Subject: Fishing drone for our tackle shops

Hello,

We supply about 300 tackle shops on the coast and want to add a waterproof quadcopter that carries a baited line out past the surf and drops it on a radio command. We expect to sell 2,500 a year.

It must lift 1.2 kg of bait, lead and line, and let go with that whole weight hanging. The line trails back towards the beach on the way out and must still come free. We want 15 minutes of flight on a charge.

It will live in salt water, sand and sun. It has to meet IP67, land on the sea, float upright and take off again. Beaches are stony, so expect hard landings. The angler wants live pictures from low at the front, and a sign of the drone's state that can be seen from underneath. If the radio signal is lost, it must come home by itself.

It has to go into a car boot with its propellers on: no more than 750 mm square and 240 mm high. Ready to fly, without bait, it should weigh no more than 3.5 kg.

It must take the battery that our shops already stock: six cells, 22.2 V, 4.5 Ah, 113 x 73 x 42 mm, 880 g, with an XT90 plug. Customers change it on the beach with wet hands and no tools.

Our shops do the repairs. They have hand tools and a bench, and should be able to change propellers, legs, camera and bait release without splitting the main hull.

We take it that you have what any maker of small machines has: casting, moulding and printing, sheet and machine work, rubber and foam, wood and composites, electronics assembly, and the usual catalogue and contract suppliers.

Regards,
Purchasing, coastal tackle wholesale

**Design reasoning**

**What the sea and the bait ask for**

1. **Weights.** The bait pulls with 1.2 × 9.81 = 11.8 N; I use 12 N. I budget 2.74 kg for the drone with its battery, but my sum of the pieces is nearer 3.0 kg, so I calculate with 3.02 kg. Laden, that is 4.22 kg, or 41 N. At the brief's limit it would be 4.7 kg, or 46 N.

2. **Water.** IP67 means 1 m of depth, or 9.8 kPa on every cover. To float, the hull must displace more than the drone's weight.

**Lift from a 750 mm square**

3. **Four propellers of 330 mm, 480 mm across the arms.** Neighbouring axes are 339 mm apart, which leaves just under 10 mm between tips. The square over the tips is 339 + 330 = 669 mm.
   - I estimate 18 N a rotor at 7,000 rpm for 0.35 N m. That gives 72 N in all, 1.7 times the laden weight and 1.6 times at the brief's limit.
   - Thrust and torque both follow speed squared, so the laden hover takes 0.35 × 10.35 / 18 = 0.20 N m. The motor gives 0.25 N m lasting and 0.45 N m peak.
   - Propellers of 250 mm would make a smaller drone, but hover power rises as 330/250, and flight falls to about 11 minutes.
   - Propellers of 370 mm would just fit the square. At the brief's weight limit their hover torque is 0.224 × 370/330 = 0.25 N m, with nothing left in hand.

4. **Propellers on top.** Hung under the arms they would start in the water. On posts they turn about 59 mm over the hull's seam, some 45 mm above my estimated calm waterline.

**A hull that is its own float**

5. **Hollow arms in one piece with the body.** The alternative is a central box with tube arms. A box of the same 200 mm waist and 77 mm depth displaces 3.1 litres at most, so the drone would lie awash, with four more joints to seal. With hollow arms and pods I estimate 3.8 litres.

6. **One seam.** Two ASA shells meet on a 2 mm silicone cord that runs round body, arms and pods. The groove is 3 mm deep and the tongue enters 1.4 mm, so the cord is squeezed to 1.6 mm, or 20%. Twenty-eight M2.5 screws close it, each with its own O-ring.

7. **Motors run wet.** A lip seal on each 4 mm shaft would rub at 1.5 m/s in salt and sand. I seal the hull beneath the motor instead: an O-ring at each of the four post screws, and a grommet for the three wires. Stator and magnets are coated and the bearings are sealed stainless ones. A gutter drains the post's pocket, and a side hole lets rinsing water in.

8. **Motor shaft and bearings.** Two 624 bearings stand 4 mm apart. The lower one is pressed in and takes the thrust; the upper one floats on a wave washer. The clockwise rotors have left-handed studs, so drag tightens every cap. The drive pins stand 11 or 13 mm apart by hand of rotation, so a propeller fits only its own motors.

**Letting go under load**

9. **The fork carries the bait; the servo only draws a pin.** Hung on the servo's 20 mm horn, the bait would load the gears with 0.24 N m all the way out, and a fivefold snatch would reach the 1.18 N m stall torque. An electromagnet would drop the bait whenever power failed.
   - The servo's lasting 0.4 N m gives 0.4 / 0.020 = 20 N at the pin. Friction at line and fork is about 2 × 0.3 × 12 = 7 N with the pin shut. Half drawn, the pin is held behind the slot only, and levering in its guide raises this to about 13 N.
   - The pin moves 13.8 mm back and clears the slot. The slot's rear wall leans 40° aft from just above the pin's axis, to shed a trailing line.
   - The bait hangs within about 5 mm of the hull's centre, so dropping it hardly changes the trim.
   - Beach stones are often over 23 mm high and would strike a bare horn, so the frame runs on as a guard 1.5 mm under it. The guard's front carries on from the slot's rear wall, sloping at 28° and as wide as the horn, so that the freed line slides beneath. A landing at 10 g on the guard alone gives 296 N. On its span of 43 mm that is 3.2 N m on 34.7 mm³, or 92 MPa. Where the guard narrows from 13 to 7 mm, 7.5 mm from its rear post, a blow gives 1.8 N m on 18.7 mm³, or 98 MPa, just over a third of the alloy's yield.

10. **Release and camera on a belly plate.** They leave the hull as one unit with eight thumb screws and two plugs. The plate is clear, so the status lamp above it shows from below.

**Wet hands and a dry battery**

11. **Top hatch.** The opening is 138 x 80 mm for the 113 x 73 mm pack, with a finger notch on each side. Six thumb screws pull the hatch onto stops that leave 1.5 mm for a 2.4 mm foam gasket. A bottom hatch would have to share the belly with the bait release. A membrane vent lets the hull breathe.

12. **Compass on a mast.** It stands about 55 mm above the pack, since the field of the lead pair falls off quickly with distance. The mast's top sets the height: 109 mm under the seam plus 103 mm over it makes 212 mm.

13. **Legs.** They are 6 mm carbon rods with foam feet, in screwed-on sockets. At 10 g on four feet each takes 74 N on a 34 mm lever: 2.5 N m on 21.2 mm³ is 119 MPa, low for carbon rod. The servo horn clears the ground by 23 mm, and its guard by 17.5 mm.

**Power and leads**

14. Full throttle is 4 × 257 W at the shafts, about 56 A with losses. The pack's XT90 feeds an 80 A fuse on a power board, then a 40 A controller in each arm root. Leads are 12 AWG to the board, 16 AWG to the controllers and 18 AWG to the motors. The motor wires have a loop, so once the receiver's shorter aerial leads are off, the upper shell lifts 70 mm before the motors are unplugged.

**Making 2,500 a year**

- Shells, leg sockets, propellers, GPS mast and GPS housing: injection moulded. The shells have 2.2 mm walls, 0.75° draft on the screw columns, and ribs 1.2 to 1.6 mm thick. Moulding forms the seam groove and all the screw columns at once.
- Seam ring and feet: moulded in silicone and foam.
- Motor posts, bells, shafts and caps: turned, since their fits are round and coaxial.
- Motor plates: stamped, at 10,000 a year.
- Hatch: routed from phenolic laminate. Belly plate, tray, link and camera bracket: laser-cut, the tray and bracket then bent.
- Release frame and camera case: milled aluminium. Pin: turned 316.
- Gaskets and pack pad: die-cut.
- Power board: FR4, assembled and coated against damp.
- Bought: stators, magnets, bearings, flight controller with GPS, radios, speed controllers, servo, camera, connectors, vent, carbon rod and screws.

**Putting it together**

1. Build the rotors and posts into motors, and screw them to the upper shell through their plates.
2. Fit speed controllers, power board, standoffs and tray to the lower shell, with the battery straps already threaded.
3. Lay in the cord and O-rings, plug in the motors, close the shells and drive the 28 screws. Then plug in the receiver's aerials through the hatch opening.
4. Screw on sockets, legs and feet.
5. Build camera and release onto the belly plate, plug it in and fasten it.
6. Strap in the battery and plug it in, fit the hatch with its mast, then the propellers. The motors are live by then, so this order has to wait for the power switch.

**Check against the brief**

- Lift 1.2 kg: 1.7 times the laden weight by estimate; to be tested.
- Release under load: met by calculation, 20 N of pull against at most about 13 N of friction. Shedding a trailing line: to be tested.
- 15 minutes: not shown unladen, missed laden. Hover alone takes about 330 W, and 330 × 0.25 = 82.5 Wh of the pack's 99.9 Wh; what climb and wind add, and what the pack gives before its low-voltage limit, has to be measured. With the full bait all the way it takes about 545 W, which gives 9 minutes. A second pack would bring 3.9 kg, over your limit. Would 13 minutes do, three with bait (27 Wh) and ten without (55 Wh)?
- IP67, salt and sun: to be tested. The wet motors need rinsing with fresh water.
- Floating upright and take-off from water: to be tested unladen. Missed with 1.2 kg of dense bait, which leaves no freeboard; the bait must be dropped before landing on water. The flight controller can't judge the last metres, since its barometer lags behind the vent's membrane. Out at sea it therefore opens the release before it flies home or lands by itself. I set this to begin 200 m out, measured along the heading at take-off, with the nose to the sea; nearer in, it flies home with the bait. Whether 200 m is clear of bathers is to be tested.
- Size: met, 669 mm square and 212 mm high, against 750 and 240 mm.
- Mass: met at about 3.0 kg against 3.5 kg, though over my own budget.
- Battery: it fits, and changes without tools. Six thumb screws and the GPS plug must be undone each time, so the change with wet hands is to be tested. A safe change is missed: the plug makes the motors live while fingers close the hatch under the propeller tips. The power board needs a switch, worked from outside, that feeds the motors only afterwards; its heat has to be worked out.
- Live pictures and return home: airborne equipment fitted, to be tested; the handset and screen aren't part of this design. State seen from below: the lamp is in clear view; its brightness in full sun is to be tested.
- Hard landings: the rods are strong enough on four feet. The plastic sockets grip them over only 11 mm, and their strength has to be worked out. Landing on one foot loads the socket's screws far more; to be tested. Landing on stones over 17.5 mm high is missed: they strike the guard instead of the horn, and the blow it passes to the belly plate has to be worked out. The release is to be tested with the guard on, since the freed line trails back across it.
- Repairs: met for propellers, legs, release and camera, which is glued into its case and changed with it. A motor change means opening all 28 shell screws, the price of a single seam.
- 2,500 a year: the processes chosen suit this number, but the machine and assembly hours aren't worked out yet.

The model that follows doesn't have the power switch yet. The drone can't be released until the switch is in, and the switch, the horn's guard and the automatic bait drop are tested. The flying time is still an estimate: before release it needs a test too, and your yes.

design.py (build123d, millimetres) builds the pieces and their assembly, and ends with product, the parts list, where each made piece names the folder of its shop programs. Its other words: bodies: what moves as one, the first standing still; joins: how the copies of a body hold; joints: a tree, each at 0 in the pose drawn; loops: pins that close a linkage; cables: drawn only; order: each copy with the way it comes from, and how far; show: about six seconds of the product at work; in_place: wound, tied or threaded where it sits; carries: the load of its use; yearly: how many are made in a year; spec: the ratings, loads, sizes and flows of such a product; drives: what moves each axis; tools: tool points with their payload; balances: it walks, flies, swims or balances. Part 1 of 3:

FILE: design.py
import functools
import math

from build123d import *


# The arms lie along X and Y, and the nose points between -X and -Y. Hull heights count from the seam.
# Fuselage places are (aft, starboard).

# Hull
ARM = 240  # centre to rotor axis
WALL = 2.2
DRAFT = 0.75
WAIST_CENTRE = 197  # the plan is four arcs, each about a point (+-197, +-197)
WAIST_R = 178.5
POD_BAND_R = 28
NECK_R = 8
BAND_H = 6  # each half of the band round the seam
BAND_W = 4.6
BAND_STEP = 2.5  # the band stands this far proud of the hull
NECK_BLEND = NECK_R + BAND_STEP  # where an arm flows into its pod
POD_R = 25
POD_DEPTH = 16
POD_HEIGHT = 16.5
STATIONS = range(50, 231, 15)  # along an arm
KEEL = [(58, 2), (49.5, 2.3), (41, 2.5), (34, 2.6), (29.5, 2.6), (27.3, 2.6), (26, 2.6), (24.8, 2.6), (23, 2.55), (20.8, 2.5), (18.2, 2.4), (15.6, 2.35), (13, 2.3)]  # depth, fullness
CROWN = [(49, 2), (44.7, 2.05), (40.6, 2.1), (36.7, 2.1), (33.3, 2.15), (30.6, 2.15), (28.5, 2.2), (26.6, 2.2), (24.7, 2.25), (22.6, 2.3), (20, 2.3), (17, 2.35), (13.4, 2.4)]  # height, fullness
LOWER, UPPER = -1, 1
TAIL_SIDES = (1, -1, -1, 1)  # the side of each arm that faces the tail
FLAT = {LOWER: 37, UPPER: 37}  # belly floor and top of the hull
RIBS = {LOWER: [(100, 21), (166, 14), (198, 10)], UPPER: [(105, 22), (140, 16), (170, 13)]}  # station, edge from the seam
RIB_T = 1.2
POD_RIBS, POD_RIB_L, POD_RIB_Z = 3, 47, -4  # they cross at the middle column of each lower pod, and keep its rim on the seam cord
GATE_AT = {LOWER: (43.8, 0), UPPER: (-20, 34.5)}  # each shell is gated on the edge of its opening
GATE_DRILL = 12  # takes the sprue off, and nicks that edge

# Seam seal
CORD_D = 2  # silicone of 40 Shore A
GROOVE_W, GROOVE_DEPTH = 2.6, 3
TONGUE_W, TONGUE_H = 1.9, 1.4
CORD_Z = -(GROOVE_DEPTH + TONGUE_H) / 2
RING_BORE, RING_CORD = 3.5, 1.5  # O-ring round each screw
RING_SEAT_D, RING_SEAT = 6.8, 1.15

# Shell screws, M2.5 with a captive washer, tightened to 0.1 N m
WELL_D = 5.4
WELL_SEAT = 5
SHELL_WASHER = (5, 0.5)
COLUMN_D = 8.6
WELL_INSET = 8.5  # from the outside of the band
WELL_TURNS = [(-40.5, 15), (-19, 16), (0, 17), (19, 16), (40.5, 15)]  # along a waist arc from its middle, depth of the hole above
POD_WELLS = [(ARM - 19.5, 14), (ARM, 9.5)]  # station, depth of the hole above
SMALL_INSERT_D, INSERT_D = 3.5, 4  # M2.5 and M3 heat-set inserts

# Belly
LAND_Z = -39
LAND_R, LAND_INNER_R = 84.5, 70.5
BELLY_OPENING, BELLY_OPENING_R = 98, 15
BELLY_SCREW_R = 77
GASKET_T, GASKET_GAP = 2.4, 1.5  # soft closed-cell EPDM foam, ASTM D1056 2A1, free and squeezed
STOP_D, GASKET_HOLE_D = 6.6, 7  # the covers are screwed down on a stop round each insert
COVER_HOLE_D, COVER_INSERT_DEPTH = 3.6, 7.3
PLATE_R, PLATE_T = 83.5, 3
PLATE_TOP = LAND_Z - GASKET_GAP
PLATE_Z = PLATE_TOP - PLATE_T

# Hatch
BATTERY, BATTERY_AT = (113, 73, 42), 7
DECK_Z = 38
HATCH_L, HATCH_W, HATCH_T = 154, 98, 3
HATCH_EAR_R = 7
HATCH_OPENING = (138, 80, 6)  # passes the pack and its straps
NOTCHES, NOTCH_R = [(BATTERY_AT, side * 36) for side in (-1, 1)], 16  # room for a finger on each side of the pack
LOBE_R = NOTCH_R + 9  # the hatch over each notch; lobes and their screws lie aft of the middle, so that it fits one way only
HATCH_SCREWS = [(x, side * y) for x, y in ((-75, 43), (BATTERY_AT, 59), (75, 43)) for side in (-1, 1)]
GASKET_BACK = 0.5  # from the edge of the opening
DECK_RIB_T, DECK_RIB_Z, DECK_RIB_ROOT = 1.6, 26, 1  # they keep the deck against the gasket between the screws
HATCH_Z = DECK_Z + GASKET_GAP
HATCH_TOP = HATCH_Z + HATCH_T
VENT_AT = (-59, -12)
VENT_THREAD = 12  # M12 x 1

# GPS mast
STALK_H, STALK_D, STALK_FOOT_D = 46.5, 12, 30
STALK_SCREW_R, STALK_MOUTH = 11.5, 14
STALK_SCREW_ANGLES = (90, 200, 320)  # uneven, so that the stalk stands one way only
STALK_KEY = 2  # a tooth of the dish in a notch of the stalk
COMPASS_D, COMPASS_H, COMPASS_LUG = 46, 9, 4  # the lug points at the nose, through a gap in the dish's locating ring
GPS_SOCKET, GPS_PLUG_L, GPS_SOCKET_AT = (9, 6, 12), 8, (-60, 10)  # under the hatch, ahead of the pack
PUCK_R, DISH_H, LID_H, PUCK_WALL = 35, 7, 7, 2
PUCK_COLLAR = 6
PUCK_Z = HATCH_TOP + STALK_H

# Motor: heights count from its seat in the pod
MOTOR_Z = 12
SEAT_T = 3.5
FLANGE_D, FLANGE_H = 33, 7.5
MOTOR_SCREW_R = 12.5  # four M3 on the usual 25 mm circle, tightened to 0.4 N m
MOTOR_PLATE, MOTOR_PLATE_R, MOTOR_PLATE_T, MOTOR_PLATE_BORE = 28, 5, 2, 10  # spreads their load under the seat
GUTTER_W, GUTTER_DEPTH, GUTTER_FROM = 3, 1.2, 5  # drains the post's bore and its pocket through the rim of the pod
POST_D, POST_H = 18, 39
COLLAR_D, COLLAR_H = 23, 2
POST_BORE, SHOULDER_D = 14, 10.5  # a shoulder stands between the two bearings
RINSE_D, RINSE_Z = 2.5, 10  # lets air and fresh water into the post
BEARING = (4, 13, 5)  # 624: bore, outside, width
LOWER_SEAT, UPPER_SEAT = BEARING[1] - 0.01, BEARING[1] + 0.01  # M7, which takes the thrust, and H7, which floats
BEARING_SPACER = (6, 4.1, 4)  # between the inner rings
WAVE_WASHER = (12.6, 10, 0.2, 0.8)  # under the floating ring: outside, bore, sheet and working height, 1.18 when free
BEARINGS_TOP = POST_H - 1
UPPER_BEARING_Z = BEARINGS_TOP - BEARING[2]
SHOULDER_Z, SHOULDER_TOP = UPPER_BEARING_Z - BEARING_SPACER[2], UPPER_BEARING_Z - WAVE_WASHER[3]
LOWER_BEARING_Z = SHOULDER_Z - BEARING[2]
STATOR_D, STATOR_H, STATOR_Z, SLOTS = 40, 8, 29.5, 24
STATOR_BORE = 17
TOOTH_W = 1.9
BELL_D, YOKE_BORE, YOKE_Z, YOKE_H = 45, 42.6, 26.5, 13.5
MAGNETS, MAGNET_GAP, AIR_GAP = 22, 1.4, 0.3
SPIGOT_WALL = 1  # of the bell, in the yoke; it passes outside the stator
BELL_Z = YOKE_Z + YOKE_H
WEB_Z, WEB_T = 41, 2
BELL_VENTS, BELL_VENT_D, BELL_VENT_R = 6, 7, 14
HUB_D, HUB_Z, HUB_H = 18, 47, 7
STUD_D, STUD_TOP = 6, 63.5  # M6 propeller stud, left-handed on the clockwise rotors, so that drag tightens each cap
SHAFT_PRESS_D = STUD_D + 0.025  # s6 in the bell
JOURNAL_D = BEARING[0] - 0.008  # g6: the shaft slides in, and its screw clamps both inner rings
SHAFT_COLLAR_D = 6.8
SHAFT_END = LOWER_BEARING_Z + 0.2  # short of the lower ring's face
DRIVE_PIN_D, DRIVE_PIN_L = 2, 10  # two in each bell, in holes reamed 0.02 under
CCW, CW = 1, -1
DRIVE_PIN_R = {CCW: 5.5, CW: 6.5}  # a propeller fits only the motors that turn its way
BELL_TURN = {CCW: 0, CW: 90}  # the bell has both pairs of holes
HUB_BORE, HUB_SKIN, HUB_WASHER_T = STUD_D + 0.1, 2, 1.6  # the skin closes the pin holes, so that a propeller can't go on upside down
CAP_D, CAP_H = 16.5, 13
CAP_THREAD, CAP_CHAMFER = 9.4, 0.3
CAP_FLATS, CAP_FLATS_H = 14, 4  # for a spanner, 2 N m
CAP_Z = HUB_Z + HUB_H + HUB_WASHER_T
LEAD_AT, LEAD_PAD_Z = 207, 19.5  # where the phase wires enter the arm
PHASE_D, PHASE_PITCH = 2.3, 3.5  # 18 AWG silicone wire, and the contacts of its MR30 plug
LEAD_HOLE_D, LEAD_GRIP, LEAD_BORE_R = 8, 5, 1.9  # a grommet with a bore for each wire

# Propeller, 330 x 140: radius, leading edge, trailing edge, blade angle, thickness, rise
BLADE = [(5, 6.5, -6.5, 4, 4.2, 0), (13, 9.5, -9, 10, 4, 0), (23, 12.5, -15.5, 15, 3.6, 0.3), (35, 14, -18.5, 16.5, 3.2, 0.6), (50, 13.5, -17.5, 16.5, 2.8, 0.9), (70, 12.3, -15.3, 15, 2.5, 1.2),
         (92, 11, -13, 13.3, 2.2, 1.5), (114, 9.6, -10.7, 11, 1.9, 1.9), (136, 8.2, -8.4, 9.3, 1.6, 2.3), (152, 7.2, -6.8, 8.3, 1.5, 2.6), (161, 6.5, -5.8, 8, 1.4, 2.7), (164.8, 4.5, -4, 8, 1.3, 2.8)]
CAMBER = 0.055  # of the chord: 18 N of thrust at 7000 rpm, for 0.35 N m
TRAILING_EDGE = 0.9
ROTOR_ANGLES = [88, 87, 89, 5]

# Legs
SOCKET_AT, SOCKET_Z = 131.5, -23
SOCKET_SCREWS = (20, 14)
SOCKET_EAR_R, SOCKET_FLANGE, SOCKET_D, SOCKET_W, SOCKET_H = 3.3, 2, 15, 10, 14
SOCKET_POCKET = (28, 22, 3.5)
SOCKET_BOSS_Z = -16
LEG_D = 6
LEG_LEAN, LEG_SWING = 31, 45  # from upright; from its arm toward the tail
LEG_MOUTH = 2  # off the socket's middle, along and across the arm
LEG_IN, LEG_REACH, LEG_PAST = 11, 66, 6  # in the socket, from there to the middle of the foot, and beyond
LOCK_AT = 7.5
LOCK_INSERT_AT = 7  # from the leg's axis
FOOT_D = 31
SEAM_Z = SOCKET_H - SOCKET_Z + LEG_REACH * math.cos(math.radians(LEG_LEAN)) + FOOT_D / 2

# Inside
BOARD_SIZE, BOARD_R, BOARD_T, BOARD_Z = 112, 5, 1.6, -30
BOARD_SCREW = 49.5
BOARD_TOP = BOARD_Z + BOARD_T
STANDOFF_H = 20
TRAY_Z, TRAY_T, TRAY_W, TRAY_R = BOARD_TOP + STANDOFF_H, 1.5, 134, 6  # it also spreads the video transmitter's heat
TRAY_TOP = TRAY_Z + TRAY_T
TRAY_WINDOWS = [(50, 37), (34, 62)]  # over the flight controller, and over its plugs
TRAY_WAYS, TRAY_WAY_D = [(9, 50), (-30, -52)], 12  # for the video and receiver leads
TONGUE_END, TONGUE_HALF = -70, 20  # of the tray, for the battery inlet
BUFFER, BUFFER_GAP = (10, 3), 0.3  # rubber, on the lips that stop the pack fore and aft
LIP_H, LIP_W, LIP_Y, LIP_BEND, LIP_R = 15, 11, 27, 1.5, 2
LIP_X = {end: BATTERY_AT + end * (BATTERY[0] / 2 + BUFFER_GAP + BUFFER[1]) for end in (-1, 1)}
STRAPS, STRAP_W, STRAP_T = (-34, 41), 16, 1
PACK_PAD = (109, 70, 0.5)  # self-adhesive and non-slip, so that the pack's sleeve touches no metal
PACK_Z = TRAY_TOP + PACK_PAD[2]
STRAPPED = PACK_Z + BATTERY[2] - TRAY_Z
XT90, XT90_IN = (10.5, 21.5), 10  # body of the pack's plug, and how deep it goes in
INLET_AT, INLET_SCREWS, INLET_H, INLET_FLANGE = -61, 32, 13, 4  # its panel half, under the hatch and ahead of the pack
BATTERY_PLUG_H = 14
ESC, ESC_AT = (50, 25, 9), 131
MR30, MR30_IN, MR30_PLUG_L = (5.6, 13, 12), 6, 8  # the motor's socket on each speed controller
CONTROLLER, CONTROLLER_PAD = (46, 33, 19), (40, 28, 1)
CONTROLLER_Z = BOARD_TOP + CONTROLLER_PAD[2]
SIGNAL_PLUG, SIGNAL_IN, SIGNAL_PITCH, SIGNAL_Z = (2.5, 8, 14), 6, 5, 13  # a row of five in each long side of the controller
SIGNALS = {-1: ("lamp", "front left rotor", "receiver", "command", "rear left rotor"), 1: ("GPS", "front right rotor", "overlay", "rear right rotor", "power unit")}
AERIAL, AERIAL_AT = (30, 8, 0.6), (52, 58)  # under the deck across each rear arm: square to each other, and 20 over the waterline
POWER_UNIT, POWER_UNIT_AT = (28, 40, 10), (41, 0)
LAMP, LAMP_AT = (25, 25, 7), (6, -30)
RECEIVER, RECEIVER_AT = (48, 22, 14), (4, -53)
TRANSMITTER, TRANSMITTER_AT = (42, 24, 9), (-22, 53)
OVERLAY, OVERLAY_AT = (26, 18, 6), (32, 52)
PLUGS = {"command": (12, -48), "video": (-17, 24)}  # three-pin sockets on the board
BELLY_PLUGS = {"camera": (-4, 23), "servo": (14, 23)}  # under it, in the belly opening
BELLY_PLUG_SIZES = {"camera": (7.9, 9.6, 4.8, 1.4), "servo": (9.9, 14, 6.1, 2.3)}  # JST PH and XH, which can't be swapped: width, mated length, height, pins from the back
PLUG_H = 9.8
INLET_PADS = {"+": (-47, 8), "-": (-47, -8)}
ESC_PADS = {"+": (58, 11), "-": (58, -11)}  # along and across each arm
INLET_WIRE_D, ESC_WIRE_D = 2.6, 1.7  # holes for 12 and 16 AWG
UNIT_PADS = {"+": (38, 26), "-": (43, 26)}

# Belly module
CONNECTOR_AT, CONNECTOR_THREAD = (-25, -35), 16
CONNECTOR_GROOVE = 0.8  # for an O-ring 17.5 x 1
BOARD_WINDOW = 22  # over the connector
CAMERA, CAMERA_L, CAMERA_AT = 30, 38, (-62, 0, -61)
CAMERA_BORE, CAMERA_APERTURE, CAMERA_LIP, CAMERA_EDGE = 22.4, 20, 1.5, 0.5
CAMERA_SCREW = 12
CAMERA_GROOVE = (26.4, 2, 1.15)  # middle diameter, width and depth for an O-ring 25 x 1.5
WINDOW_T = 2
BRACKET_T, BRACKET_BEND, BRACKET_FOOT = 1.5, 1.5, (47, 13)
BRACKET_SCREW = (8.5, 19)
BRACKET_RISE = PLATE_Z - CAMERA_AT[2]
SERVO_LEAD_AT = (27, 39)
GROMMET_D = 6  # for the leads of camera and servo

# Release: X aft, Y up and Z along the servo's shaft, from the face of its ears
SERVO_AT = (38.6, 0.8, -57.5)
SERVO = (38.6, 18.8, 34.9)
SERVO_MID, SERVO_TOP, SERVO_EAR_T = -9.3, 5.7, 2.5
SERVO_HOLES = [(SERVO_MID + x, y) for x in (-24, 24) for y in (-5, 5)]  # standard servo, 48 x 10
SPLINE_D, SPLINE_TOP = 5.9, 10.8  # 25 teeth
FRAME_T, FRAME_W, FRAME_ENDS = 7, 21, (-38, 21)
FRAME_TOP = PLATE_Z - SERVO_AT[2]
FRAME_SCREWS = [(x, z) for x in (-24, 4) for z in (-4, -16)]
FORK_NOSE, FORK_SLOT, FORK_GUIDE, FORK_LOW = -46.5, (-42, -37), -25.5, -20.5
RAMP_FROM, RAMP_ANGLE = -14, 40  # the slot's rear wall leans aft from above the pin, and sheds a trailing line
HORN_R, HORN_Z, HORN_TOP = 20, 8.8, 12.8
GUARD_TOE, GUARD_TOP, GUARD_LOW = -23, -30, -34  # the slot's rear wall runs down to the toe, and on into a guard 1.5 under the horn
GUARD_W, GUARD_END = 13, 10  # as wide as the horn, from the slot to that far aft
LINK_L, LINK_W, LINK_T, LINK_Z = 16, 6.5, 1.5, 7.15
PIN_D, PIN_L, PIN_Z, PIN_HEAD = 3, 31.5, 4, 7
PIN_PLAY = 0.15  # so that dried salt doesn't seize it
PIN_Y = -16  # above the horn's lowest point, so that the link pushes straight when the pin is drawn back
LINK_SLOPE = math.degrees(math.asin((HORN_R + PIN_Y) / LINK_L))
PIN_X = -LINK_L * math.cos(math.radians(LINK_SLOPE))
PIVOT_D, PIVOT_L = 3, HORN_Z - FRAME_T
RELEASE_RANGE = (-15, 45)

FROM_BASE = (Align.CENTER, Align.CENTER, Align.MIN)
FROM_TOP = (Align.CENTER, Align.CENTER, Align.MAX)
FUSELAGE = Rot(0, 0, 45)


def polar(radius, angle, about=(0, 0)):
    return Vector(about[0] + radius * math.cos(math.radians(angle)), about[1] + radius * math.sin(math.radians(angle)))


def half_section(*points, rounds=()):
    """The section of a round piece through (radius, height) points; rounds: (point, radius)."""
    with BuildSketch(Plane.XZ) as section:
        with BuildLine():
            Polyline(*points, close=True)
        make_face()
        for point, radius in rounds:
            fillet(section.vertices().sort_by_distance((*point, 0))[0], radius)
    return section.sketch


def on_arms(place=Location()):
    return [Rot(0, 0, 90 * k) * place for k in range(4)]


def on_fuselage(points, z=0):
    return [FUSELAGE * Pos(x, y, z) for x, y in points]


# ---------------------------------------------------------------- hull

def plan(inset):
    """The outline of the seam, moved inward: waist arcs, necks and pods, all tangent."""
    waist, pod = Vector(WAIST_CENTRE, WAIST_CENTRE), Vector(ARM, 0)
    apart, inner, outer = (pod - waist).length, WAIST_R - NECK_R, POD_BAND_R + NECK_R
    along = (apart**2 + inner**2 - outer**2) / (2 * apart)
    way = (pod - waist).normalized()
    neck = waist + way * along + way.rotate(Axis.Z, -90) * math.sqrt(inner**2 - along**2)
    start = neck + (neck - waist).normalized() * (NECK_R + inset)
    end = neck + (pod - neck).normalized() * (NECK_R + inset)
    middle = neck + ((start + end) / 2 - neck).normalized() * (NECK_R + inset)
    flip = lambda p: Vector(p.X, -p.Y)
    arcs = [(flip(start), flip(middle), flip(end)), (flip(end), (ARM + POD_BAND_R - inset, 0), end), (end, middle, start),
            (start, polar(WAIST_R + inset, 225, (WAIST_CENTRE, WAIST_CENTRE)), (start.Y, start.X))]
    return Face(Wire([Edge.make_three_point_arc(*(Vector(p).rotate(Axis.Z, 90 * k) for p in arc)) for k in range(4) for arc in arcs]))


def seam_strip(width):
    return plan((BAND_W - width) / 2) - plan((BAND_W + width) / 2)


def arm_section(x, half_width, height, fullness):
    """Half a superellipse across an arm, closed along the seam."""
    points = []
    for k in range(17):
        c, s = math.cos(k * math.pi / 16), math.sin(k * math.pi / 16)
        r = (abs(c) ** fullness + abs(s) ** fullness) ** (-1 / fullness)
        points.append(Vector(x, half_width * r * c, height * r * s))
    return Wire([Edge.make_spline(points, parameters=list(range(17))), Edge.make_line(points[-1], points[0])])


@functools.cache
def hull(side, inset):
    """One half of the hull with its four pods, as a solid: the outside, or with an inset the room in it."""
    rows, sections = KEEL if side == LOWER else CROWN, []
    for k, (x, (height, fullness)) in enumerate(zip(STATIONS, rows)):
        before, after = max(k - 1, 0), min(k + 1, len(rows) - 1)
        slope = (rows[after][0] - rows[before][0]) / (STATIONS[after] - STATIONS[before])
        half_width = WAIST_CENTRE - math.sqrt((WAIST_R + BAND_STEP + inset) ** 2 - (WAIST_CENTRE - x) ** 2)
        sections.append(arm_section(x, half_width, side * (height - inset * math.hypot(1, slope)), fullness))
    core, start, flat = STATIONS[0] + 1, 2, FLAT[side] - inset
    if side == LOWER and not inset:
        flat = -LAND_Z - 0.6
    lean, top, edge = (0.5, POD_DEPTH, 5) if side == LOWER else (2.5, POD_HEIGHT, 4)
    corner = (POD_R - lean - inset, side * (top - inset))
    with BuildPart() as arm:
        add(Solid.make_loft(sections))
        with BuildSketch(Plane.XY.offset(side * start)):
            Polygon((core, -core), (ARM, -ARM), (ARM, ARM), (core, core), align=None)
        extrude(amount=side * (flat - start), mode=Mode.INTERSECT)
        pod = half_section((0, side * start), (POD_R + lean / 5 - inset, side * start), corner, (0, corner[1]), rounds=[(corner, edge - inset)])
        revolve(pod.moved(Pos(ARM, 0, 0)), Axis((ARM, 0, 0), (0, 0, 1)))
        if not inset:
            fillet(arm.edges().filter_by(GeomType.BSPLINE).filter_by(lambda edge: edge.bounding_box().min.X > ARM - POD_R), NECK_BLEND)
        with Locations((0, 0, side * (start + flat) / 2)):
            Box(2 * core, 2 * core, flat - start)
        mirror(about=Plane((0, 0, 0), z_dir=(1, -1, 0)))
        mirror(about=Plane((0, 0, 0), z_dir=(1, 1, 0)))
    return arm.part


@functools.cache
def band(side):
    with BuildPart() as part:
        extrude(plan(0), BAND_H, dir=(0, 0, side), taper=2)
        fillet(part.faces().sort_by(Axis.Z)[0 if side == LOWER else -1].edges(), 1.5)
    return part.part


def wells():
    """The 28 shell screws: place (X points to the nearest wall), depth of the hole in the upper shell, and whether it stands at the wall."""
    one = [(Pos(polar(WAIST_R + WELL_INSET, 225 + turn, (WAIST_CENTRE, WAIST_CENTRE))) * Rot(0, 0, 45 + turn), depth, True) for turn, depth in WELL_TURNS]
    one += [(Pos(x, 0), depth, False) for x, depth in POD_WELLS]
    return [(arm * place, depth, at_wall) for arm in on_arms() for place, depth, at_wall in one]


def peg(diameter, start, end, draft=DRAFT):
    """A round boss or core pin of that diameter at height start, growing by its draft toward height end."""
    with BuildPart() as part:
        revolve(half_section((0, start), (diameter / 2, start), (diameter / 2 + abs(end - start) * math.tan(math.radians(draft)), end), (0, end)), Axis.Z)
    return part.part


def drafted(face, start, end, draft=DRAFT):
    """The same for any outline."""
    with BuildPart() as part:
        extrude(face.moved(Pos(0, 0, start)), abs(end - start), dir=(0, 0, math.copysign(1, end - start)), taper=-draft)
    return part.part


def rounded(length, width, radius):
    with BuildSketch() as sketch:
        RectangleRounded(length, width, radius)
    return sketch.face()


def room(side, bosses):
    """The inside of a shell half, less its screw columns, ribs and further bosses."""
    with BuildSketch() as column:
        with Locations((WELL_INSET / 2, 0)):
            SlotCenterToCenter(WELL_INSET, COLUMN_D)
    with BuildSketch() as rib:
        Rectangle(RIB_T, 120)
    tied, free = drafted(column.face(), -side, side * 45), peg(COLUMN_D, -side, side * 45)
    with BuildPart() as part:
        add(hull(side, WALL))
        extrude(plan(BAND_W).moved(Pos(0, 0, side * GROOVE_DEPTH)), GROOVE_DEPTH + 0.5, dir=(0, 0, -side))
        add([(tied if at_wall else free).moved(place) for place, _, at_wall in wells()], mode=Mode.SUBTRACT)
        add([drafted(rib.face(), side * edge, side * 45, 0.5).moved(place) for x, edge in RIBS[side] for place in on_arms(Pos(x, 0))], mode=Mode.SUBTRACT)
        for boss, places in bosses:
            add([boss.moved(place) for place in places], mode=Mode.SUBTRACT)
    return part.part


SOCKET_HOLES = [(x * SOCKET_SCREWS[0] / 2, y * SOCKET_SCREWS[1] / 2) for x in (-1, 1) for y in (-1, 1)]
BOARD_HOLES = [(x * BOARD_SCREW, y * BOARD_SCREW) for x in (-1, 1) for y in (-1, 1)]
BELLY_HOLES = [tuple(polar(BELLY_SCREW_R, 22.5 + 45 * k))[:2] for k in range(8)]
BRACKET_HOLES = [(CAMERA_AT[0] + BRACKET_SCREW[0], y * BRACKET_SCREW[1]) for y in (-1, 1)]
MOTOR_HOLES = [tuple(polar(MOTOR_SCREW_R, 45 + 90 * k))[:2] for k in range(4)]
STALK_HOLES = [tuple(polar(STALK_SCREW_R, angle))[:2] for angle in STALK_SCREW_ANGLES]
SOCKET_PLACES = [arm * Pos(x, y) for arm in on_arms(Pos(SOCKET_AT, 0)) for x, y in SOCKET_HOLES]
MOTOR_PLACES = [arm * Pos(x, y) for arm in on_arms(Pos(ARM, 0)) for x, y in MOTOR_HOLES]
WELL_PLACES = [place for place, _, _ in wells()]
GUTTERS = [pod * Rot(0, 0, 90 * side) for pod, side in zip(on_arms(Pos(ARM, 0)), TAIL_SIDES)]


def belly_opening(margin):
    with BuildSketch() as opening:
        RectangleRounded(BELLY_OPENING + 2 * margin, BELLY_OPENING + 2 * margin, BELLY_OPENING_R + margin)
        with Locations(*BRACKET_HOLES):  # notches over the heads of the camera bracket's screws
            SlotOverall(13 + 2 * margin, 9 + 2 * margin)
    return opening.face()


def make_lower_shell():
    length, width, radius = SOCKET_POCKET
    inside = room(LOWER, [
        (drafted(rounded(length + 2 * WALL, width + 2 * WALL, radius + WALL), SOCKET_Z + WALL, LAND_Z, 2), on_arms(Pos(SOCKET_AT, 0))),
        (peg(2 * SMALL_INSERT_D, SOCKET_BOSS_Z, SOCKET_Z), SOCKET_PLACES),
        (peg(2 * INSERT_D, LAND_Z + 7.5, LAND_Z), on_fuselage(BELLY_HOLES)),
        (peg(2 * INSERT_D, BOARD_Z, LAND_Z), on_fuselage(BOARD_HOLES)),
        (drafted(rounded(POD_RIB_L, RIB_T, 0.3), POD_RIB_Z, -POD_DEPTH, 0.5), [pod * Rot(0, 0, 180 * k / POD_RIBS) for pod in on_arms(Pos(ARM, 0)) for k in range(POD_RIBS)])])
    with BuildPart() as shell:
        add(hull(LOWER, 0))
        add(band(LOWER))
        add(peg(2 * LAND_R, LAND_Z, LAND_Z + 9, 3))  # land for the belly gasket
        add(inside, mode=Mode.SUBTRACT)
        add(peg(2 * LAND_INNER_R, -FLAT[LOWER], LAND_Z - 1, 5), mode=Mode.SUBTRACT)
        with Locations(*on_fuselage(BELLY_HOLES)):
            add(peg(STOP_D, PLATE_TOP, LAND_Z + 0.5, 3))
        with Locations(*on_fuselage([GATE_AT[LOWER]], LAND_Z)):
            Cylinder(GATE_DRILL / 2, 6, align=FROM_BASE, mode=Mode.SUBTRACT)
        add(drafted(belly_opening(0), BOARD_Z, LAND_Z - 1, 3).moved(FUSELAGE), mode=Mode.SUBTRACT)
        extrude(seam_strip(GROOVE_W), GROOVE_DEPTH, dir=(0, 0, -1), mode=Mode.SUBTRACT)
        with Locations(*WELL_PLACES):
            add(peg(WELL_D, -WELL_SEAT, LAND_Z - 1), mode=Mode.SUBTRACT)
            CounterBoreHole(1.45, RING_SEAT_D / 2, RING_SEAT, WELL_SEAT + 1)
        with Locations(*on_arms(Pos(SOCKET_AT, 0))):
            add(drafted(rounded(*SOCKET_POCKET), SOCKET_Z, LAND_Z, 2), mode=Mode.SUBTRACT)
        with Locations(*[place * Pos(0, 0, SOCKET_Z) for place in SOCKET_PLACES]):
            Cylinder(SMALL_INSERT_D / 2, 5.3, align=FROM_BASE, mode=Mode.SUBTRACT)
        with Locations(*on_fuselage(BELLY_HOLES, PLATE_TOP)):
            Cylinder(INSERT_D / 2, COVER_INSERT_DEPTH, align=FROM_BASE, mode=Mode.SUBTRACT)
        with Locations(*on_fuselage(BOARD_HOLES, BOARD_Z)):
            Cylinder(INSERT_D / 2, 5.3, align=FROM_TOP, mode=Mode.SUBTRACT)
    return shell.part


def hatch_outline():
    with BuildSketch() as outline:
        RectangleRounded(HATCH_L, HATCH_W, HATCH_EAR_R)
        with Locations(*NOTCHES):
            Circle(LOBE_R)
        with Locations(*HATCH_SCREWS):
            Circle(HATCH_EAR_R)
        fillet([v for v in outline.vertices()], 4)
    return outline.face()


def hatch_opening(margin):
    length, width, radius = HATCH_OPENING
    with BuildSketch() as opening:
        RectangleRounded(length + 2 * margin, width + 2 * margin, radius + margin)
        with Locations(*NOTCHES):
            Circle(NOTCH_R + margin)
        fillet(opening.vertices().filter_by_position(Axis.X, BATTERY_AT - LOBE_R, BATTERY_AT + LOBE_R), radius - margin)
    return opening.face()


def deck_ribs():
    """One under each long side of the hatch gasket, round the notch and through the three screw bosses."""
    (_, middle), (end, side) = HATCH_SCREWS[3], HATCH_SCREWS[5]
    with BuildSketch() as outline:
        for margin, mode in ((DECK_RIB_T / 2, Mode.ADD), (-DECK_RIB_T / 2, Mode.SUBTRACT)):
            Rectangle(2 * end, 2 * (side + margin), mode=mode)
            with Locations(*NOTCHES):
                Circle(middle - NOTCHES[1][1] + margin, mode=mode)
        fillet(outline.vertices().filter_by_position(Axis.X, BATTERY_AT - LOBE_R, BATTERY_AT + LOBE_R), 2)
    with BuildPart() as ribs:
        with Locations((0, 0, ROOF_Z)):
            Box(2 * HATCH_L, 2 * HATCH_W, WALL, align=FROM_BASE)  # the deck
        add([drafted(face, DECK_RIB_Z, ROOF_Z) for face in outline.faces()])
        deck = ribs.faces().filter_by(Plane.XY).group_by(Axis.Z)[1][0]
        fillet([edge for root in deck.inner_wires() for edge in root.edges()], DECK_RIB_ROOT)
    return ribs.part


def gutter(wall):
    with BuildSketch() as slot:
        with Locations((GUTTER_FROM + POD_R / 2, 0)):
            SlotOverall(POD_R, GUTTER_W + 2 * wall)
    return slot.face()


def make_upper_shell():
    inside = room(UPPER, [
        (peg(FLANGE_D + 2 * WALL, MOTOR_Z - SEAT_T, POD_HEIGHT + 5, 3), on_arms(Pos(ARM, 0))),
        (drafted(gutter(WALL), MOTOR_Z - SEAT_T, POD_HEIGHT + 5), GUTTERS),
        (peg(LEAD_HOLE_D + 4, LEAD_PAD_Z - LEAD_GRIP, LEAD_PAD_Z + 5, 3), on_arms(Pos(LEAD_AT, 0))),
        (peg(2 * INSERT_D, DECK_Z - 7.5, DECK_Z), on_fuselage(HATCH_SCREWS)),
        (deck_ribs(), [FUSELAGE])])
    with BuildPart() as shell:
        add(hull(UPPER, 0))
        add(band(UPPER))
        add(drafted(hatch_outline(), DECK_Z, DECK_Z - 9, 3).moved(FUSELAGE))  # coaming
        with Locations(*on_fuselage(HATCH_SCREWS)):
            add(peg(STOP_D, HATCH_Z, DECK_Z - 0.5, 3))
        with Locations(*on_arms(Pos(LEAD_AT, 0))):
            add(peg(LEAD_HOLE_D + 4, LEAD_PAD_Z, LEAD_PAD_Z - 4, 10))
        add(inside, mode=Mode.SUBTRACT)
        add(drafted(hatch_opening(0), DECK_Z - 8, DECK_Z + 1, 1).moved(FUSELAGE), mode=Mode.SUBTRACT)
        with Locations(*on_fuselage([GATE_AT[UPPER]], DECK_Z)):
            Cylinder(GATE_DRILL / 2, 6, align=FROM_TOP, mode=Mode.SUBTRACT)
        extrude(seam_strip(TONGUE_W), TONGUE_H, dir=(0, 0, -1))
        with Locations(*on_arms(Pos(ARM, 0))):
            add(peg(FLANGE_D + 0.3, MOTOR_Z, POD_HEIGHT + 5), mode=Mode.SUBTRACT)  # locates the motor post
        with Locations(*GUTTERS):
            add(drafted(gutter(0), MOTOR_Z - GUTTER_DEPTH, POD_HEIGHT + 5, 2), mode=Mode.SUBTRACT)
        with Locations(*[place * Pos(0, 0, MOTOR_Z) for place in MOTOR_PLACES]):
            CounterBoreHole(1.7, RING_SEAT_D / 2, RING_SEAT, SEAT_T + 1)
        with Locations(*on_arms(Pos(LEAD_AT, 0, LEAD_PAD_Z))):
            Cylinder(LEAD_HOLE_D / 2, LEAD_GRIP + 1, align=FROM_TOP, mode=Mode.SUBTRACT)
        with Locations(*WELL_PLACES):
            Cylinder(SMALL_INSERT_D / 2, 4.2, align=FROM_BASE, mode=Mode.SUBTRACT)
        add([peg(SMALL_INSERT_D - 0.4, depth, 4).moved(place) for place, depth, _ in wells()], mode=Mode.SUBTRACT)
        with Locations(*on_fuselage(HATCH_SCREWS, HATCH_Z)):
            Cylinder(INSERT_D / 2, COVER_INSERT_DEPTH, align=FROM_TOP, mode=Mode.SUBTRACT)
    return shell.part


def seam_cord(diameter):
    path = plan(BAND_W / 2).outer_wire()
    with BuildPart() as ring:
        with BuildSketch(Plane(path @ 0, z_dir=path % 0)):
            Circle(diameter / 2)
        sweep(path=path)
    return ring.part


def make_seam_ring():
    return seam_cord(CORD_D)


# ---------------------------------------------------------------- hatch and GPS mast

def make_hatch():
    with BuildPart() as hatch:
        extrude(hatch_outline(), HATCH_T, dir=(0, 0, 1))
        with Locations(*HATCH_SCREWS):
            Hole(COVER_HOLE_D / 2)
        with Locations(*STALK_HOLES):
            Hole(1.25)
        with Locations(VENT_AT):
            Hole(VENT_THREAD / 2 + 0.1)
        Hole(STALK_MOUTH / 2)
    return hatch.part


def make_hatch_gasket():
    with BuildPart() as gasket:
        extrude(hatch_outline() - hatch_opening(GASKET_BACK), GASKET_T, dir=(0, 0, 1))
        with Locations(*HATCH_SCREWS):
            Hole(GASKET_HOLE_D / 2)
    return gasket.part


def make_gps_stalk():
    foot, bend, bore, spigot = STALK_FOOT_D / 2, 9, STALK_D / 2 - 2, STALK_D / 2 - 1
    top = STALK_H + PUCK_WALL
    with BuildPart() as stalk:
        revolve(half_section((STALK_MOUTH / 2, 0), (foot, 0), (foot - 0.05, 2.2), (STALK_MOUTH / 2 + 1.5, 2.2), (STALK_D / 2 + 0.6, bend), (STALK_D / 2, STALK_H),
                             (spigot, STALK_H), (spigot, top), (bore - 0.3, top), (bore - 0.3, STALK_H - 0.5), (bore + 0.4, bend)), Axis.Z)
        with Locations((-spigot, 0, STALK_H)):
            Box(spigot, STALK_KEY, PUCK_WALL, align=FROM_BASE, mode=Mode.SUBTRACT)
        with Locations(*STALK_HOLES):
            add(peg(5, 9, 1))
            add(peg(1.7, 7.5, 0, 0.6), mode=Mode.SUBTRACT)
        with Locations(*[Rot(0, 0, angle) * Pos(STALK_SCREW_R - 3, 0) for angle in STALK_SCREW_ANGLES]):
            add(drafted(rounded(4, 1.3, 0.3), 6, 2))  # ribs from the bosses to the stalk
    return stalk.part


def make_gps_dish():
    lip = PUCK_R - PUCK_WALL / 2 - 0.05
    low, inner = (PUCK_R - 0.2, 0), (PUCK_R - 0.2 - PUCK_WALL, PUCK_WALL)
    collar = STALK_D / 2 + 0.03
    with BuildPart() as rib:
        with BuildSketch(Plane.YZ.offset(collar + 1)):
            Polygon((-0.7, 0), (-0.55, 1 - PUCK_COLLAR), (0.55, 1 - PUCK_COLLAR), (0.7, 0), align=None)
        with BuildSketch(Plane.YZ.offset(PUCK_R - 11)):
            Polygon((-0.7, 0), (-0.65, -1), (0.65, -1), (0.7, 0), align=None)
        loft()
    with BuildPart() as dish:
        revolve(half_section((STALK_D / 2 - 0.95, 0), low, (PUCK_R, DISH_H), (lip, DISH_H), (lip, DISH_H + 1.2), (PUCK_R - PUCK_WALL - 0.05, DISH_H + 1.2), inner,
                             (STALK_D / 2 - 0.95, PUCK_WALL), rounds=[(low, 6), (inner, 6 - PUCK_WALL)]), Axis.Z)
        revolve(half_section((collar, 0), (collar + 1.7, 0), (collar + 1.6, -PUCK_COLLAR), (collar + 0.1, -PUCK_COLLAR)), Axis.Z)
        with PolarLocations(0, 3, 20):
            add(rib.part)
        with Locations((0.9 - STALK_D / 2, 0)):
            Box(2.4, STALK_KEY - 0.1, PUCK_WALL, align=FROM_BASE)
        with BuildSketch(Plane.XY.offset(PUCK_WALL)):  # locating ring
            Circle(COMPASS_D / 2 + 1.4)
            Circle(COMPASS_D / 2 + 0.2, mode=Mode.SUBTRACT)
            with Locations((-COMPASS_D / 2, 0)):
                Rectangle(6, COMPASS_LUG + 0.3, mode=Mode.SUBTRACT)
        extrude(amount=2)
    return dish.part


def make_gps_lid():
    lip = PUCK_R - PUCK_WALL / 2
    high, inner = (PUCK_R - 0.2, LID_H), (PUCK_R - 0.2 - PUCK_WALL, LID_H - PUCK_WALL)
    with BuildPart() as lid:
        revolve(half_section((lip, 0), (PUCK_R, 0), high, (0, LID_H), (0, LID_H - PUCK_WALL), inner, (PUCK_R - PUCK_WALL - 0.05, 1.3), (lip, 1.3),
                             rounds=[(high, 4), (inner, 4 - PUCK_WALL)]), Axis.Z)
    return lid.part


def make_gps_module():
    with BuildPart() as module:
        Cylinder(COMPASS_D / 2, COMPASS_H, align=FROM_BASE)
        fillet(module.edges().sort_by(Axis.Z)[-1], 3)
        with Locations((-COMPASS_D / 2, 0)):
            Box(5, COMPASS_LUG, 3, align=FROM_BASE)
    return module.part


def make_vent():
    with BuildPart() as vent:
        revolve(half_section((2.5, -6), (VENT_THREAD / 2, -6), (VENT_THREAD / 2, 0), (7, 0), (7, 1.1), (8.9, 1.1), (8.9, 0), (9.8, 0), (9.8, 3), (8, 3), (8, 5), (9.5, 5), (9.5, 13), (8.5, 14), (0, 14), (0, 7), (2.5, 7)), Axis.Z)
        with Locations((0, 0, 10.5)), PolarLocations(9.5, 8, 10):
            Box(6, 3.8, 2.2, mode=Mode.SUBTRACT)  # ports round the membrane
    return vent.part


# ---------------------------------------------------------------- motor and propeller

def make_motor_post():
    lower, upper, collar = LOWER_SEAT / 2, UPPER_SEAT / 2, STATOR_Z - COLLAR_H
    with BuildPart() as post:
        revolve(half_section((POST_BORE / 2, 0), (FLANGE_D / 2 - 0.4, 0), (FLANGE_D / 2, 0.4), (FLANGE_D / 2, FLANGE_H - 1.5), (FLANGE_D / 2 - 1.5, FLANGE_H), (POST_D / 2, FLANGE_H),
                             (POST_D / 2, collar), (COLLAR_D / 2, collar), (COLLAR_D / 2, STATOR_Z), (STATOR_BORE / 2 - 0.02, STATOR_Z), (STATOR_BORE / 2 - 0.02, POST_H - 0.4),
                             (STATOR_BORE / 2 - 0.42, POST_H), (upper + 0.4, POST_H), (upper, POST_H - 0.4), (upper, SHOULDER_TOP), (SHOULDER_D / 2, SHOULDER_TOP),
                             (SHOULDER_D / 2, SHOULDER_Z), (lower, SHOULDER_Z), (lower, LOWER_BEARING_Z), (POST_BORE / 2, LOWER_BEARING_Z - 1)), Axis.Z)
        with Locations(*MOTOR_HOLES):
            Cylinder(1.5, 6, align=FROM_BASE, mode=Mode.SUBTRACT)
        with Locations((-POST_D / 2, 0, RINSE_Z)):
            Cylinder(RINSE_D / 2, 6, rotation=(0, 90, 0), mode=Mode.SUBTRACT)
    return post.part


def make_motor_plate():
    with BuildPart() as plate:
        extrude(rounded(MOTOR_PLATE, MOTOR_PLATE, MOTOR_PLATE_R), MOTOR_PLATE_T)
        Hole(MOTOR_PLATE_BORE / 2)
        with Locations(*MOTOR_HOLES):
            Hole(1.7)
    return plate.part


def make_motor_shaft():
    end, journal, collar, press = SHAFT_END, JOURNAL_D / 2, SHAFT_COLLAR_D / 2, SHAFT_PRESS_D / 2
    with BuildPart() as shaft:
        revolve(half_section((1.25, end), (journal - 0.2, end), (journal, end + 0.2), (journal, BEARINGS_TOP), (collar, BEARINGS_TOP), (collar, WEB_Z), (press, WEB_Z), (press, HUB_Z - 0.5),
                             (STUD_D / 2, HUB_Z), (STUD_D / 2, STUD_TOP - 0.7), (STUD_D / 2 - 0.7, STUD_TOP), (0, STUD_TOP), (0, end + 7.5), (1.25, end + 7.5)), Axis.Z)
    return shaft.part


def make_motor_shaft_lh():
    return make_motor_shaft()


def make_motor_bell():
    spigot, rim = YOKE_BORE / 2 - 0.03, BELL_D / 2
    with BuildPart() as bell:
        revolve(half_section((STUD_D / 2, WEB_Z), (spigot - SPIGOT_WALL, WEB_Z), (spigot - SPIGOT_WALL, BELL_Z - 2), (spigot - 0.3, BELL_Z - 2), (spigot, BELL_Z - 1.7), (spigot, BELL_Z), (rim, BELL_Z), (rim, BELL_Z + 1.5),
                             (rim - 3, WEB_Z + WEB_T), (HUB_D / 2, WEB_Z + WEB_T), (HUB_D / 2, HUB_Z), (STUD_D / 2, HUB_Z)), Axis.Z)
        with PolarLocations(BELL_VENT_R, BELL_VENTS, 30):
            Hole(BELL_VENT_D / 2, 2 * HUB_Z)
        for hand in (CCW, CW):
            with PolarLocations(DRIVE_PIN_R[hand], 2, 90 - BELL_TURN[hand]):
                Hole(DRIVE_PIN_D / 2, 2 * HUB_Z)
    return bell.part


@functools.cache
def make_stator_core():
    with BuildPart() as core:
        with BuildSketch():
            Circle(STATOR_D / 2)
            Circle(STATOR_D / 2 - 1, mode=Mode.SUBTRACT)
            with PolarLocations(STATOR_D / 2, SLOTS, 180 / SLOTS):
                Rectangle(4, 1.2, mode=Mode.SUBTRACT)
            with PolarLocations(15.5, SLOTS):
                Rectangle(8, TOOTH_W)
            Circle(12.5)
            Circle(STATOR_BORE / 2, mode=Mode.SUBTRACT)
        extrude(amount=STATOR_H)
    return core.part


def make_stator_winding():
    with BuildPart() as coil:
        with BuildSketch(Plane.YZ.offset(13)):
            RectangleRounded(3, STATOR_H + 3.6, 1.4)
        with BuildSketch(Plane.YZ.offset(18.7)):
            RectangleRounded(4.4, STATOR_H + 5, 2.1)
        loft()
        Box(50, TOOTH_W, STATOR_H, mode=Mode.SUBTRACT)
    with BuildPart() as winding:
        with Locations((0, 0, STATOR_H / 2)), PolarLocations(0, SLOTS):
            add(coil.part)
        with Locations((0, 0, -0.7)):
            add(tube(27.4, 24.4, 0.6))  # the wires from coil to coil
    return winding.part


def make_rotor_yoke():
    return tube(BELL_D, YOKE_BORE, YOKE_H)


def make_rotor_magnets():
    bore = STATOR_D + 2 * AIR_GAP
    with BuildPart() as magnets:
        add(tube(YOKE_BORE, bore, 11))
        with PolarLocations(YOKE_BORE / 2, MAGNETS):
            Box(5, MAGNET_GAP, 10.4, align=FROM_BASE, mode=Mode.SUBTRACT)
    return magnets.part


def blade_camber(radius, chord):
    return 4 * CAMBER * chord * min(radius / 35, 1) ** 2


def blade_section(radius, lead, trail, angle, thickness, rise, hand):
    """A cambered aerofoil with a round nose and a narrow land at the trailing edge."""
    def point(along, face):
        y = lead + (trail - lead) * along
        half = thickness * 1.15 * math.sqrt(along) * (1 - along) + TRAILING_EDGE / 2 * math.sqrt(along)
        camber = blade_camber(radius, lead - trail) * along * (1 - along)
        return Vector(radius, hand * y, HUB_H / 2 + rise + y * math.tan(math.radians(angle)) + camber + face * half)
    points = [point((k / 7) ** 2, math.copysign(1, k)) for k in range(-7, 8)]
    return Wire([Edge.make_spline(points, parameters=list(range(15))), Edge.make_line(points[-1], points[0])])


def propeller(hand):
    with BuildSketch() as pocket:
        SlotArc(Edge.make_circle((HUB_D + STUD_D) / 4, start_angle=-42, end_angle=42), 2)
    with BuildPart() as part:
        revolve(half_section((0, 0), (HUB_D / 2 - 0.15, 0), (HUB_D / 2, HUB_H / 2), (HUB_D / 2 - 0.15, HUB_H), (0, HUB_H)), Axis.Z)
        with PolarLocations(0, 2):
            add(Solid.make_loft([blade_section(*row, hand) for row in BLADE]))
            add(drafted(pocket.face(), HUB_H - HUB_SKIN, -1, 1), mode=Mode.SUBTRACT)  # cored from below
        Hole(HUB_BORE / 2, 2 * HUB_H)
        with PolarLocations(DRIVE_PIN_R[hand], 2, 90):
            Cylinder(DRIVE_PIN_D / 2 + 0.1, HUB_H - HUB_SKIN, align=FROM_BASE, mode=Mode.SUBTRACT)
    return part.part


def make_propeller_ccw():
    return propeller(CCW)


def make_propeller_cw():
    return propeller(CW)


def make_hub_cap():
    radius = CAP_D / 2
    with BuildPart() as cap:
        Cylinder(radius, CAP_H - radius, align=FROM_BASE)
        with Locations((0, 0, CAP_H - radius)):
            Sphere(radius, 0, 90, align=FROM_BASE)
        Cylinder(STUD_D / 2, CAP_THREAD + 1.5, align=FROM_BASE, mode=Mode.SUBTRACT)
        Cone(STUD_D / 2 + CAP_CHAMFER, STUD_D / 2, CAP_CHAMFER, align=FROM_BASE, mode=Mode.SUBTRACT)
        with GridLocations(0, CAP_FLATS + radius, 1, 2):
            Box(CAP_D, radius, CAP_FLATS_H, align=FROM_BASE, mode=Mode.SUBTRACT)
    return cap.part


def make_hub_cap_lh():
    return make_hub_cap()


# ---------------------------------------------------------------- legs

def leg_frame(hand):
    """At the socket's mouth: Z runs down the leg, and X toward the lock screw."""
    lean = polar(math.sin(math.radians(LEG_LEAN)), hand * LEG_SWING)
    down, side = Vector(lean.X, lean.Y, -math.cos(math.radians(LEG_LEAN))), Vector(0, -hand, 0)
    return Plane((LEG_MOUTH, hand * LEG_MOUTH, -SOCKET_H), side - down * side.dot(down), down).location

LOCK = Pos(0, 0, -LOCK_AT) * Rot(0, 90, 0)  # on the leg's axis; Z runs out along the lock screw


def socket_blank(hand):
    with BuildPart() as socket:
        with BuildSketch() as flange:
            Rectangle(SOCKET_SCREWS[0] + 1, SOCKET_SCREWS[1] + 2)
            with Locations(*SOCKET_HOLES):
                Circle(SOCKET_EAR_R)
            with Locations((-0.2, -hand * 6)):
                Rectangle(8.4, 9)
            fillet(flange.vertices(), 1)
        extrude(amount=-SOCKET_FLANGE)
        add(drafted(rounded(SOCKET_D, SOCKET_W, SOCKET_W / 2 - 0.2).moved(Pos(0.5, 0)), -SOCKET_H, -1, 1).rotate(Axis.Z, hand * LEG_SWING))
        with PolarLocations(0, 3, 0 if hand > 0 else 180, 270):  # ribs
            add(drafted(rounded(SOCKET_D / 2, 3, 0.6).moved(Pos(SOCKET_D / 4 + 0.2, 0)), 0.3 - SOCKET_H, -1, 1))
        with BuildSketch(Plane.XY.offset(-1)):  # lug for the lock screw
            with Locations((-0.2, -hand * 5.8)):
                RectangleRounded(8, 9, 1.2)
        with BuildSketch(Plane.XY.offset(0.7 - SOCKET_H)):
            with Locations((-0.2, -hand * 3.9)):
                RectangleRounded(7.6, 4, 1.2)
        loft()
        add(drafted(rounded(8.6, 3.8, 1.7), 3 - SOCKET_H, 1, 1).rotate(Axis.Z, hand * LEG_SWING), mode=Mode.SUBTRACT)  # cored from the flange
        with BuildSketch():
            with Locations((-0.2, -hand * 4.5)):
                RectangleRounded(3.6, 6.4, 0.8)
        with BuildSketch(Plane.XY.offset(-5.6)):
            with Locations((-0.2, -hand * 3.7)):
                RectangleRounded(3.2, 4.4, 0.8)
        loft(mode=Mode.SUBTRACT)
        with Locations(*SOCKET_HOLES):
            Hole(1.45, SOCKET_FLANGE)
    return socket.part


def leg_socket(hand):
    with BuildPart() as socket:
        add(socket_blank(hand))
        with Locations(leg_frame(hand) * Pos(0, 0, -LEG_IN)):
            Cylinder(LEG_D / 2 + 0.05, LEG_IN + 5, align=FROM_BASE, mode=Mode.SUBTRACT)
            Cone(0, LEG_D / 2 + 0.05, 1.8, align=FROM_TOP, mode=Mode.SUBTRACT)
        with Locations(leg_frame(hand) * LOCK):
            Cylinder(INSERT_D / 2, 12, align=FROM_BASE, mode=Mode.SUBTRACT)
    return socket.part


def make_leg_socket_left():
    return leg_socket(1)


def make_leg_socket_right():
    return leg_socket(-1)


def make_leg():
    with BuildPart() as leg:
        with Locations((0, 0, -LEG_IN)):
            Cylinder(LEG_D / 2, LEG_IN + LEG_REACH + LEG_PAST, align=FROM_BASE)
        chamfer(leg.edges().filter_by(GeomType.CIRCLE), 0.3)
    return leg.part


def make_foot():
    with BuildPart() as foot:
        Sphere(FOOT_D / 2)
        with Locations((0, 0, LEG_PAST)):
            Cylinder(LEG_D / 2 + 0.05, FOOT_D, align=FROM_TOP, mode=Mode.SUBTRACT)
    return foot.part


# ---------------------------------------------------------------- belly module

FRAME_HOLES = [(SERVO_AT[0] + x, SERVO_AT[1] - z) for x, z in FRAME_SCREWS]
CAMERA_HOLES = [(x * CAMERA_SCREW, y * CAMERA_SCREW) for x in (-1, 1) for y in (-1, 1)]


def make_belly_plate():
    with BuildPart() as plate:
        Cylinder(PLATE_R, PLATE_T, align=FROM_BASE)
        with Locations(*BELLY_HOLES):
            Hole(COVER_HOLE_D / 2)
        with Locations(*FRAME_HOLES, *BRACKET_HOLES):
            Hole(1.7)
        with Locations(CONNECTOR_AT):
            Hole(CONNECTOR_THREAD / 2 + 0.15)
        with Locations(SERVO_LEAD_AT):
            Hole(GROMMET_D / 2)
    return plate.part


def make_belly_gasket():
    with BuildPart() as gasket:
        add(tube(2 * PLATE_R, 2 * LAND_INNER_R, GASKET_T))
        with Locations(*BELLY_HOLES):
            Hole(GASKET_HOLE_D / 2)
    return gasket.part


def make_camera_case():
    middle, width, depth = CAMERA_GROOVE
    with BuildPart() as case:
        Box(CAMERA, CAMERA, CAMERA_L, align=FROM_BASE)
        chamfer(case.edges().filter_by(Axis.Z), CAMERA_EDGE)
        chamfer(case.faces().sort_by(Axis.Z)[-1].edges(), CAMERA_EDGE)
        Cylinder(CAMERA_BORE / 2, CAMERA_L - CAMERA_LIP, align=FROM_BASE, mode=Mode.SUBTRACT)
        with Locations((0, 0, CAMERA_L)):
            CounterSinkHole(CAMERA_APERTURE / 2, CAMERA_APERTURE / 2 + 0.8, CAMERA_LIP, 90)
        add(tube(middle + width, middle - width, depth), mode=Mode.SUBTRACT)
        with Locations(*CAMERA_HOLES):
            Cylinder(1, 7, align=FROM_BASE, mode=Mode.SUBTRACT)
    return case.part


def make_camera_bracket():
    """The camera's back cover, bent into a foot with two ears. X is up and Z aft."""
    outer = BRACKET_BEND + BRACKET_T
    with BuildPart() as bracket:
        with BuildSketch(Plane.XZ) as side:
            Polygon((-CAMERA / 2, 0), (BRACKET_RISE, 0), (BRACKET_RISE, BRACKET_FOOT[1]), (BRACKET_RISE - BRACKET_T, BRACKET_FOOT[1]), (BRACKET_RISE - BRACKET_T, BRACKET_T), (-CAMERA / 2, BRACKET_T), align=None)
            fillet(side.vertices().sort_by_distance((BRACKET_RISE, 0, 0))[0], outer)
            fillet(side.vertices().sort_by_distance((BRACKET_RISE - BRACKET_T, BRACKET_T, 0))[0], BRACKET_BEND)
        extrude(amount=CAMERA / 2, both=True)
        with BuildSketch(Plane.YZ.offset(BRACKET_RISE)):
            with Locations((0, BRACKET_SCREW[0])):
                SlotOverall(BRACKET_FOOT[0], 2 * (BRACKET_FOOT[1] - BRACKET_SCREW[0]))
                with GridLocations(2 * BRACKET_SCREW[1], 0, 2, 1):
                    Circle(1.7, mode=Mode.SUBTRACT)
        extrude(amount=-BRACKET_T)
        with Locations(*CAMERA_HOLES):
            Hole(1.2, BRACKET_T)
        Hole(GROMMET_D / 2, BRACKET_T)
    return bracket.part


def make_camera_window():
    with BuildPart() as window:
        Cylinder(CAMERA_BORE / 2 - 0.2, WINDOW_T, align=FROM_BASE)
    return window.part


def make_camera_module():
    with BuildPart() as module:
        revolve(half_section((0, 0), (CAMERA_BORE / 2 - 0.1, 0), (CAMERA_BORE / 2 - 0.1, 16), (7, 16), (7, 22), (8.5, 22), (8.5, 26), (6, 26), (4.5, 25), (0, 25.8)), Axis.Z)
    return module.part


def make_connector_socket():
    """M16 x 1 round socket, GX16 pattern, with a groove for its O-ring; the flange lies on the plate."""
    with BuildPart() as socket:
        revolve(half_section((0, -2), (6.6, -2), (6.6, -11), (CONNECTOR_THREAD / 2, -11), (CONNECTOR_THREAD / 2, 0), (8.6, 0), (8.6, CONNECTOR_GROOVE), (9.9, CONNECTOR_GROOVE), (9.9, 0), (10.6, 0), (10.6, 2.5), (7, 2.5), (7, 7), (0, 7)), Axis.Z)
        with Locations((0, 0, 7)), PolarLocations(3.5, 3):
            Cylinder(0.8, 4, align=FROM_BASE)  # solder cups
    return socket.part


def make_connector_ring():
    with BuildPart() as ring:
        add(tube(19, CONNECTOR_THREAD, 8))
        with PolarLocations(9.5, 30):
            Box(0.6, 0.7, 7, align=FROM_BASE, mode=Mode.SUBTRACT)
    return ring.part


def make_connector_plug():
    with BuildPart() as plug:
        revolve(half_section((0, 10), (6.5, 10), (6.5, 0.5), (7.9, 0.5), (7.9, 0), (9, 0), (9, -3), (8.3, -9), (8.3, -20), (0, -20)), Axis.Z)
        with BuildSketch(Plane.XY.offset(-20)):  # moulded elbow
            with Locations((8, 0)):
                SlotOverall(16, 12)
        extrude(amount=11)
    return plug.part


def cornered(*corners):
    """A polygon of (x, y, radius) corners."""
    with BuildSketch() as outline:
        Polygon(*[(x, y) for x, y, _ in corners], align=None)
        for x, y, radius in corners:
            if radius:
                fillet(outline.vertices().sort_by_distance((x, y, 0))[0], radius)
    return outline.face()


# The guard's sloping front, from the slot's rear wall down, and its inner side, from the pin's guide down
GUARD_FRONT = [(FORK_SLOT[1], RAMP_FROM, 3), (FORK_SLOT[1] + (RAMP_FROM - GUARD_TOE) * math.tan(math.radians(RAMP_ANGLE)), GUARD_TOE, 3), (-9, GUARD_LOW, 8)]
GUARD_BACK = [(FORK_GUIDE, FORK_LOW, 1.5), (-8, GUARD_TOP, 4)]


def frame_outline():
    """The release frame seen along the servo's shaft: a window for servo and lever, the pin's guide, the fork and the guard."""
    front, back, edge = SERVO_MID - SERVO[0] / 2 - 0.25, SERVO_MID + SERVO[0] / 2 + 0.25, SERVO[1] / 2 + 0.2
    arch, post = -10, FRAME_ENDS[1] - 3.5
    outside = cornered((FRAME_ENDS[1], FRAME_TOP, 0), (FRAME_ENDS[0], FRAME_TOP, 0), (FRAME_ENDS[0], -5, 3.5), (FORK_NOSE, -5, 4.5), (FORK_NOSE, FORK_LOW, 1.5), (FORK_SLOT[0], FORK_LOW, 1.5),
                       (FORK_SLOT[0], arch, 2.2), (FORK_SLOT[1], arch, 2.2), *GUARD_FRONT, (13, GUARD_LOW, 6), (FRAME_ENDS[1], GUARD_LOW + 8, 6))
    window = cornered((front, edge, 2.2), (front, -edge, 2.2), (FORK_GUIDE, -edge, 0.8), *GUARD_BACK, (11.5, GUARD_TOP, 3), (post, GUARD_TOP + 6, 3), (post, -edge, 2.2),
                      (back, -edge, 1.5), (back, edge, 2.2))
    return outside - window


FRAME_BASE_T = FRAME_TOP - SERVO[1] / 2 - 0.2
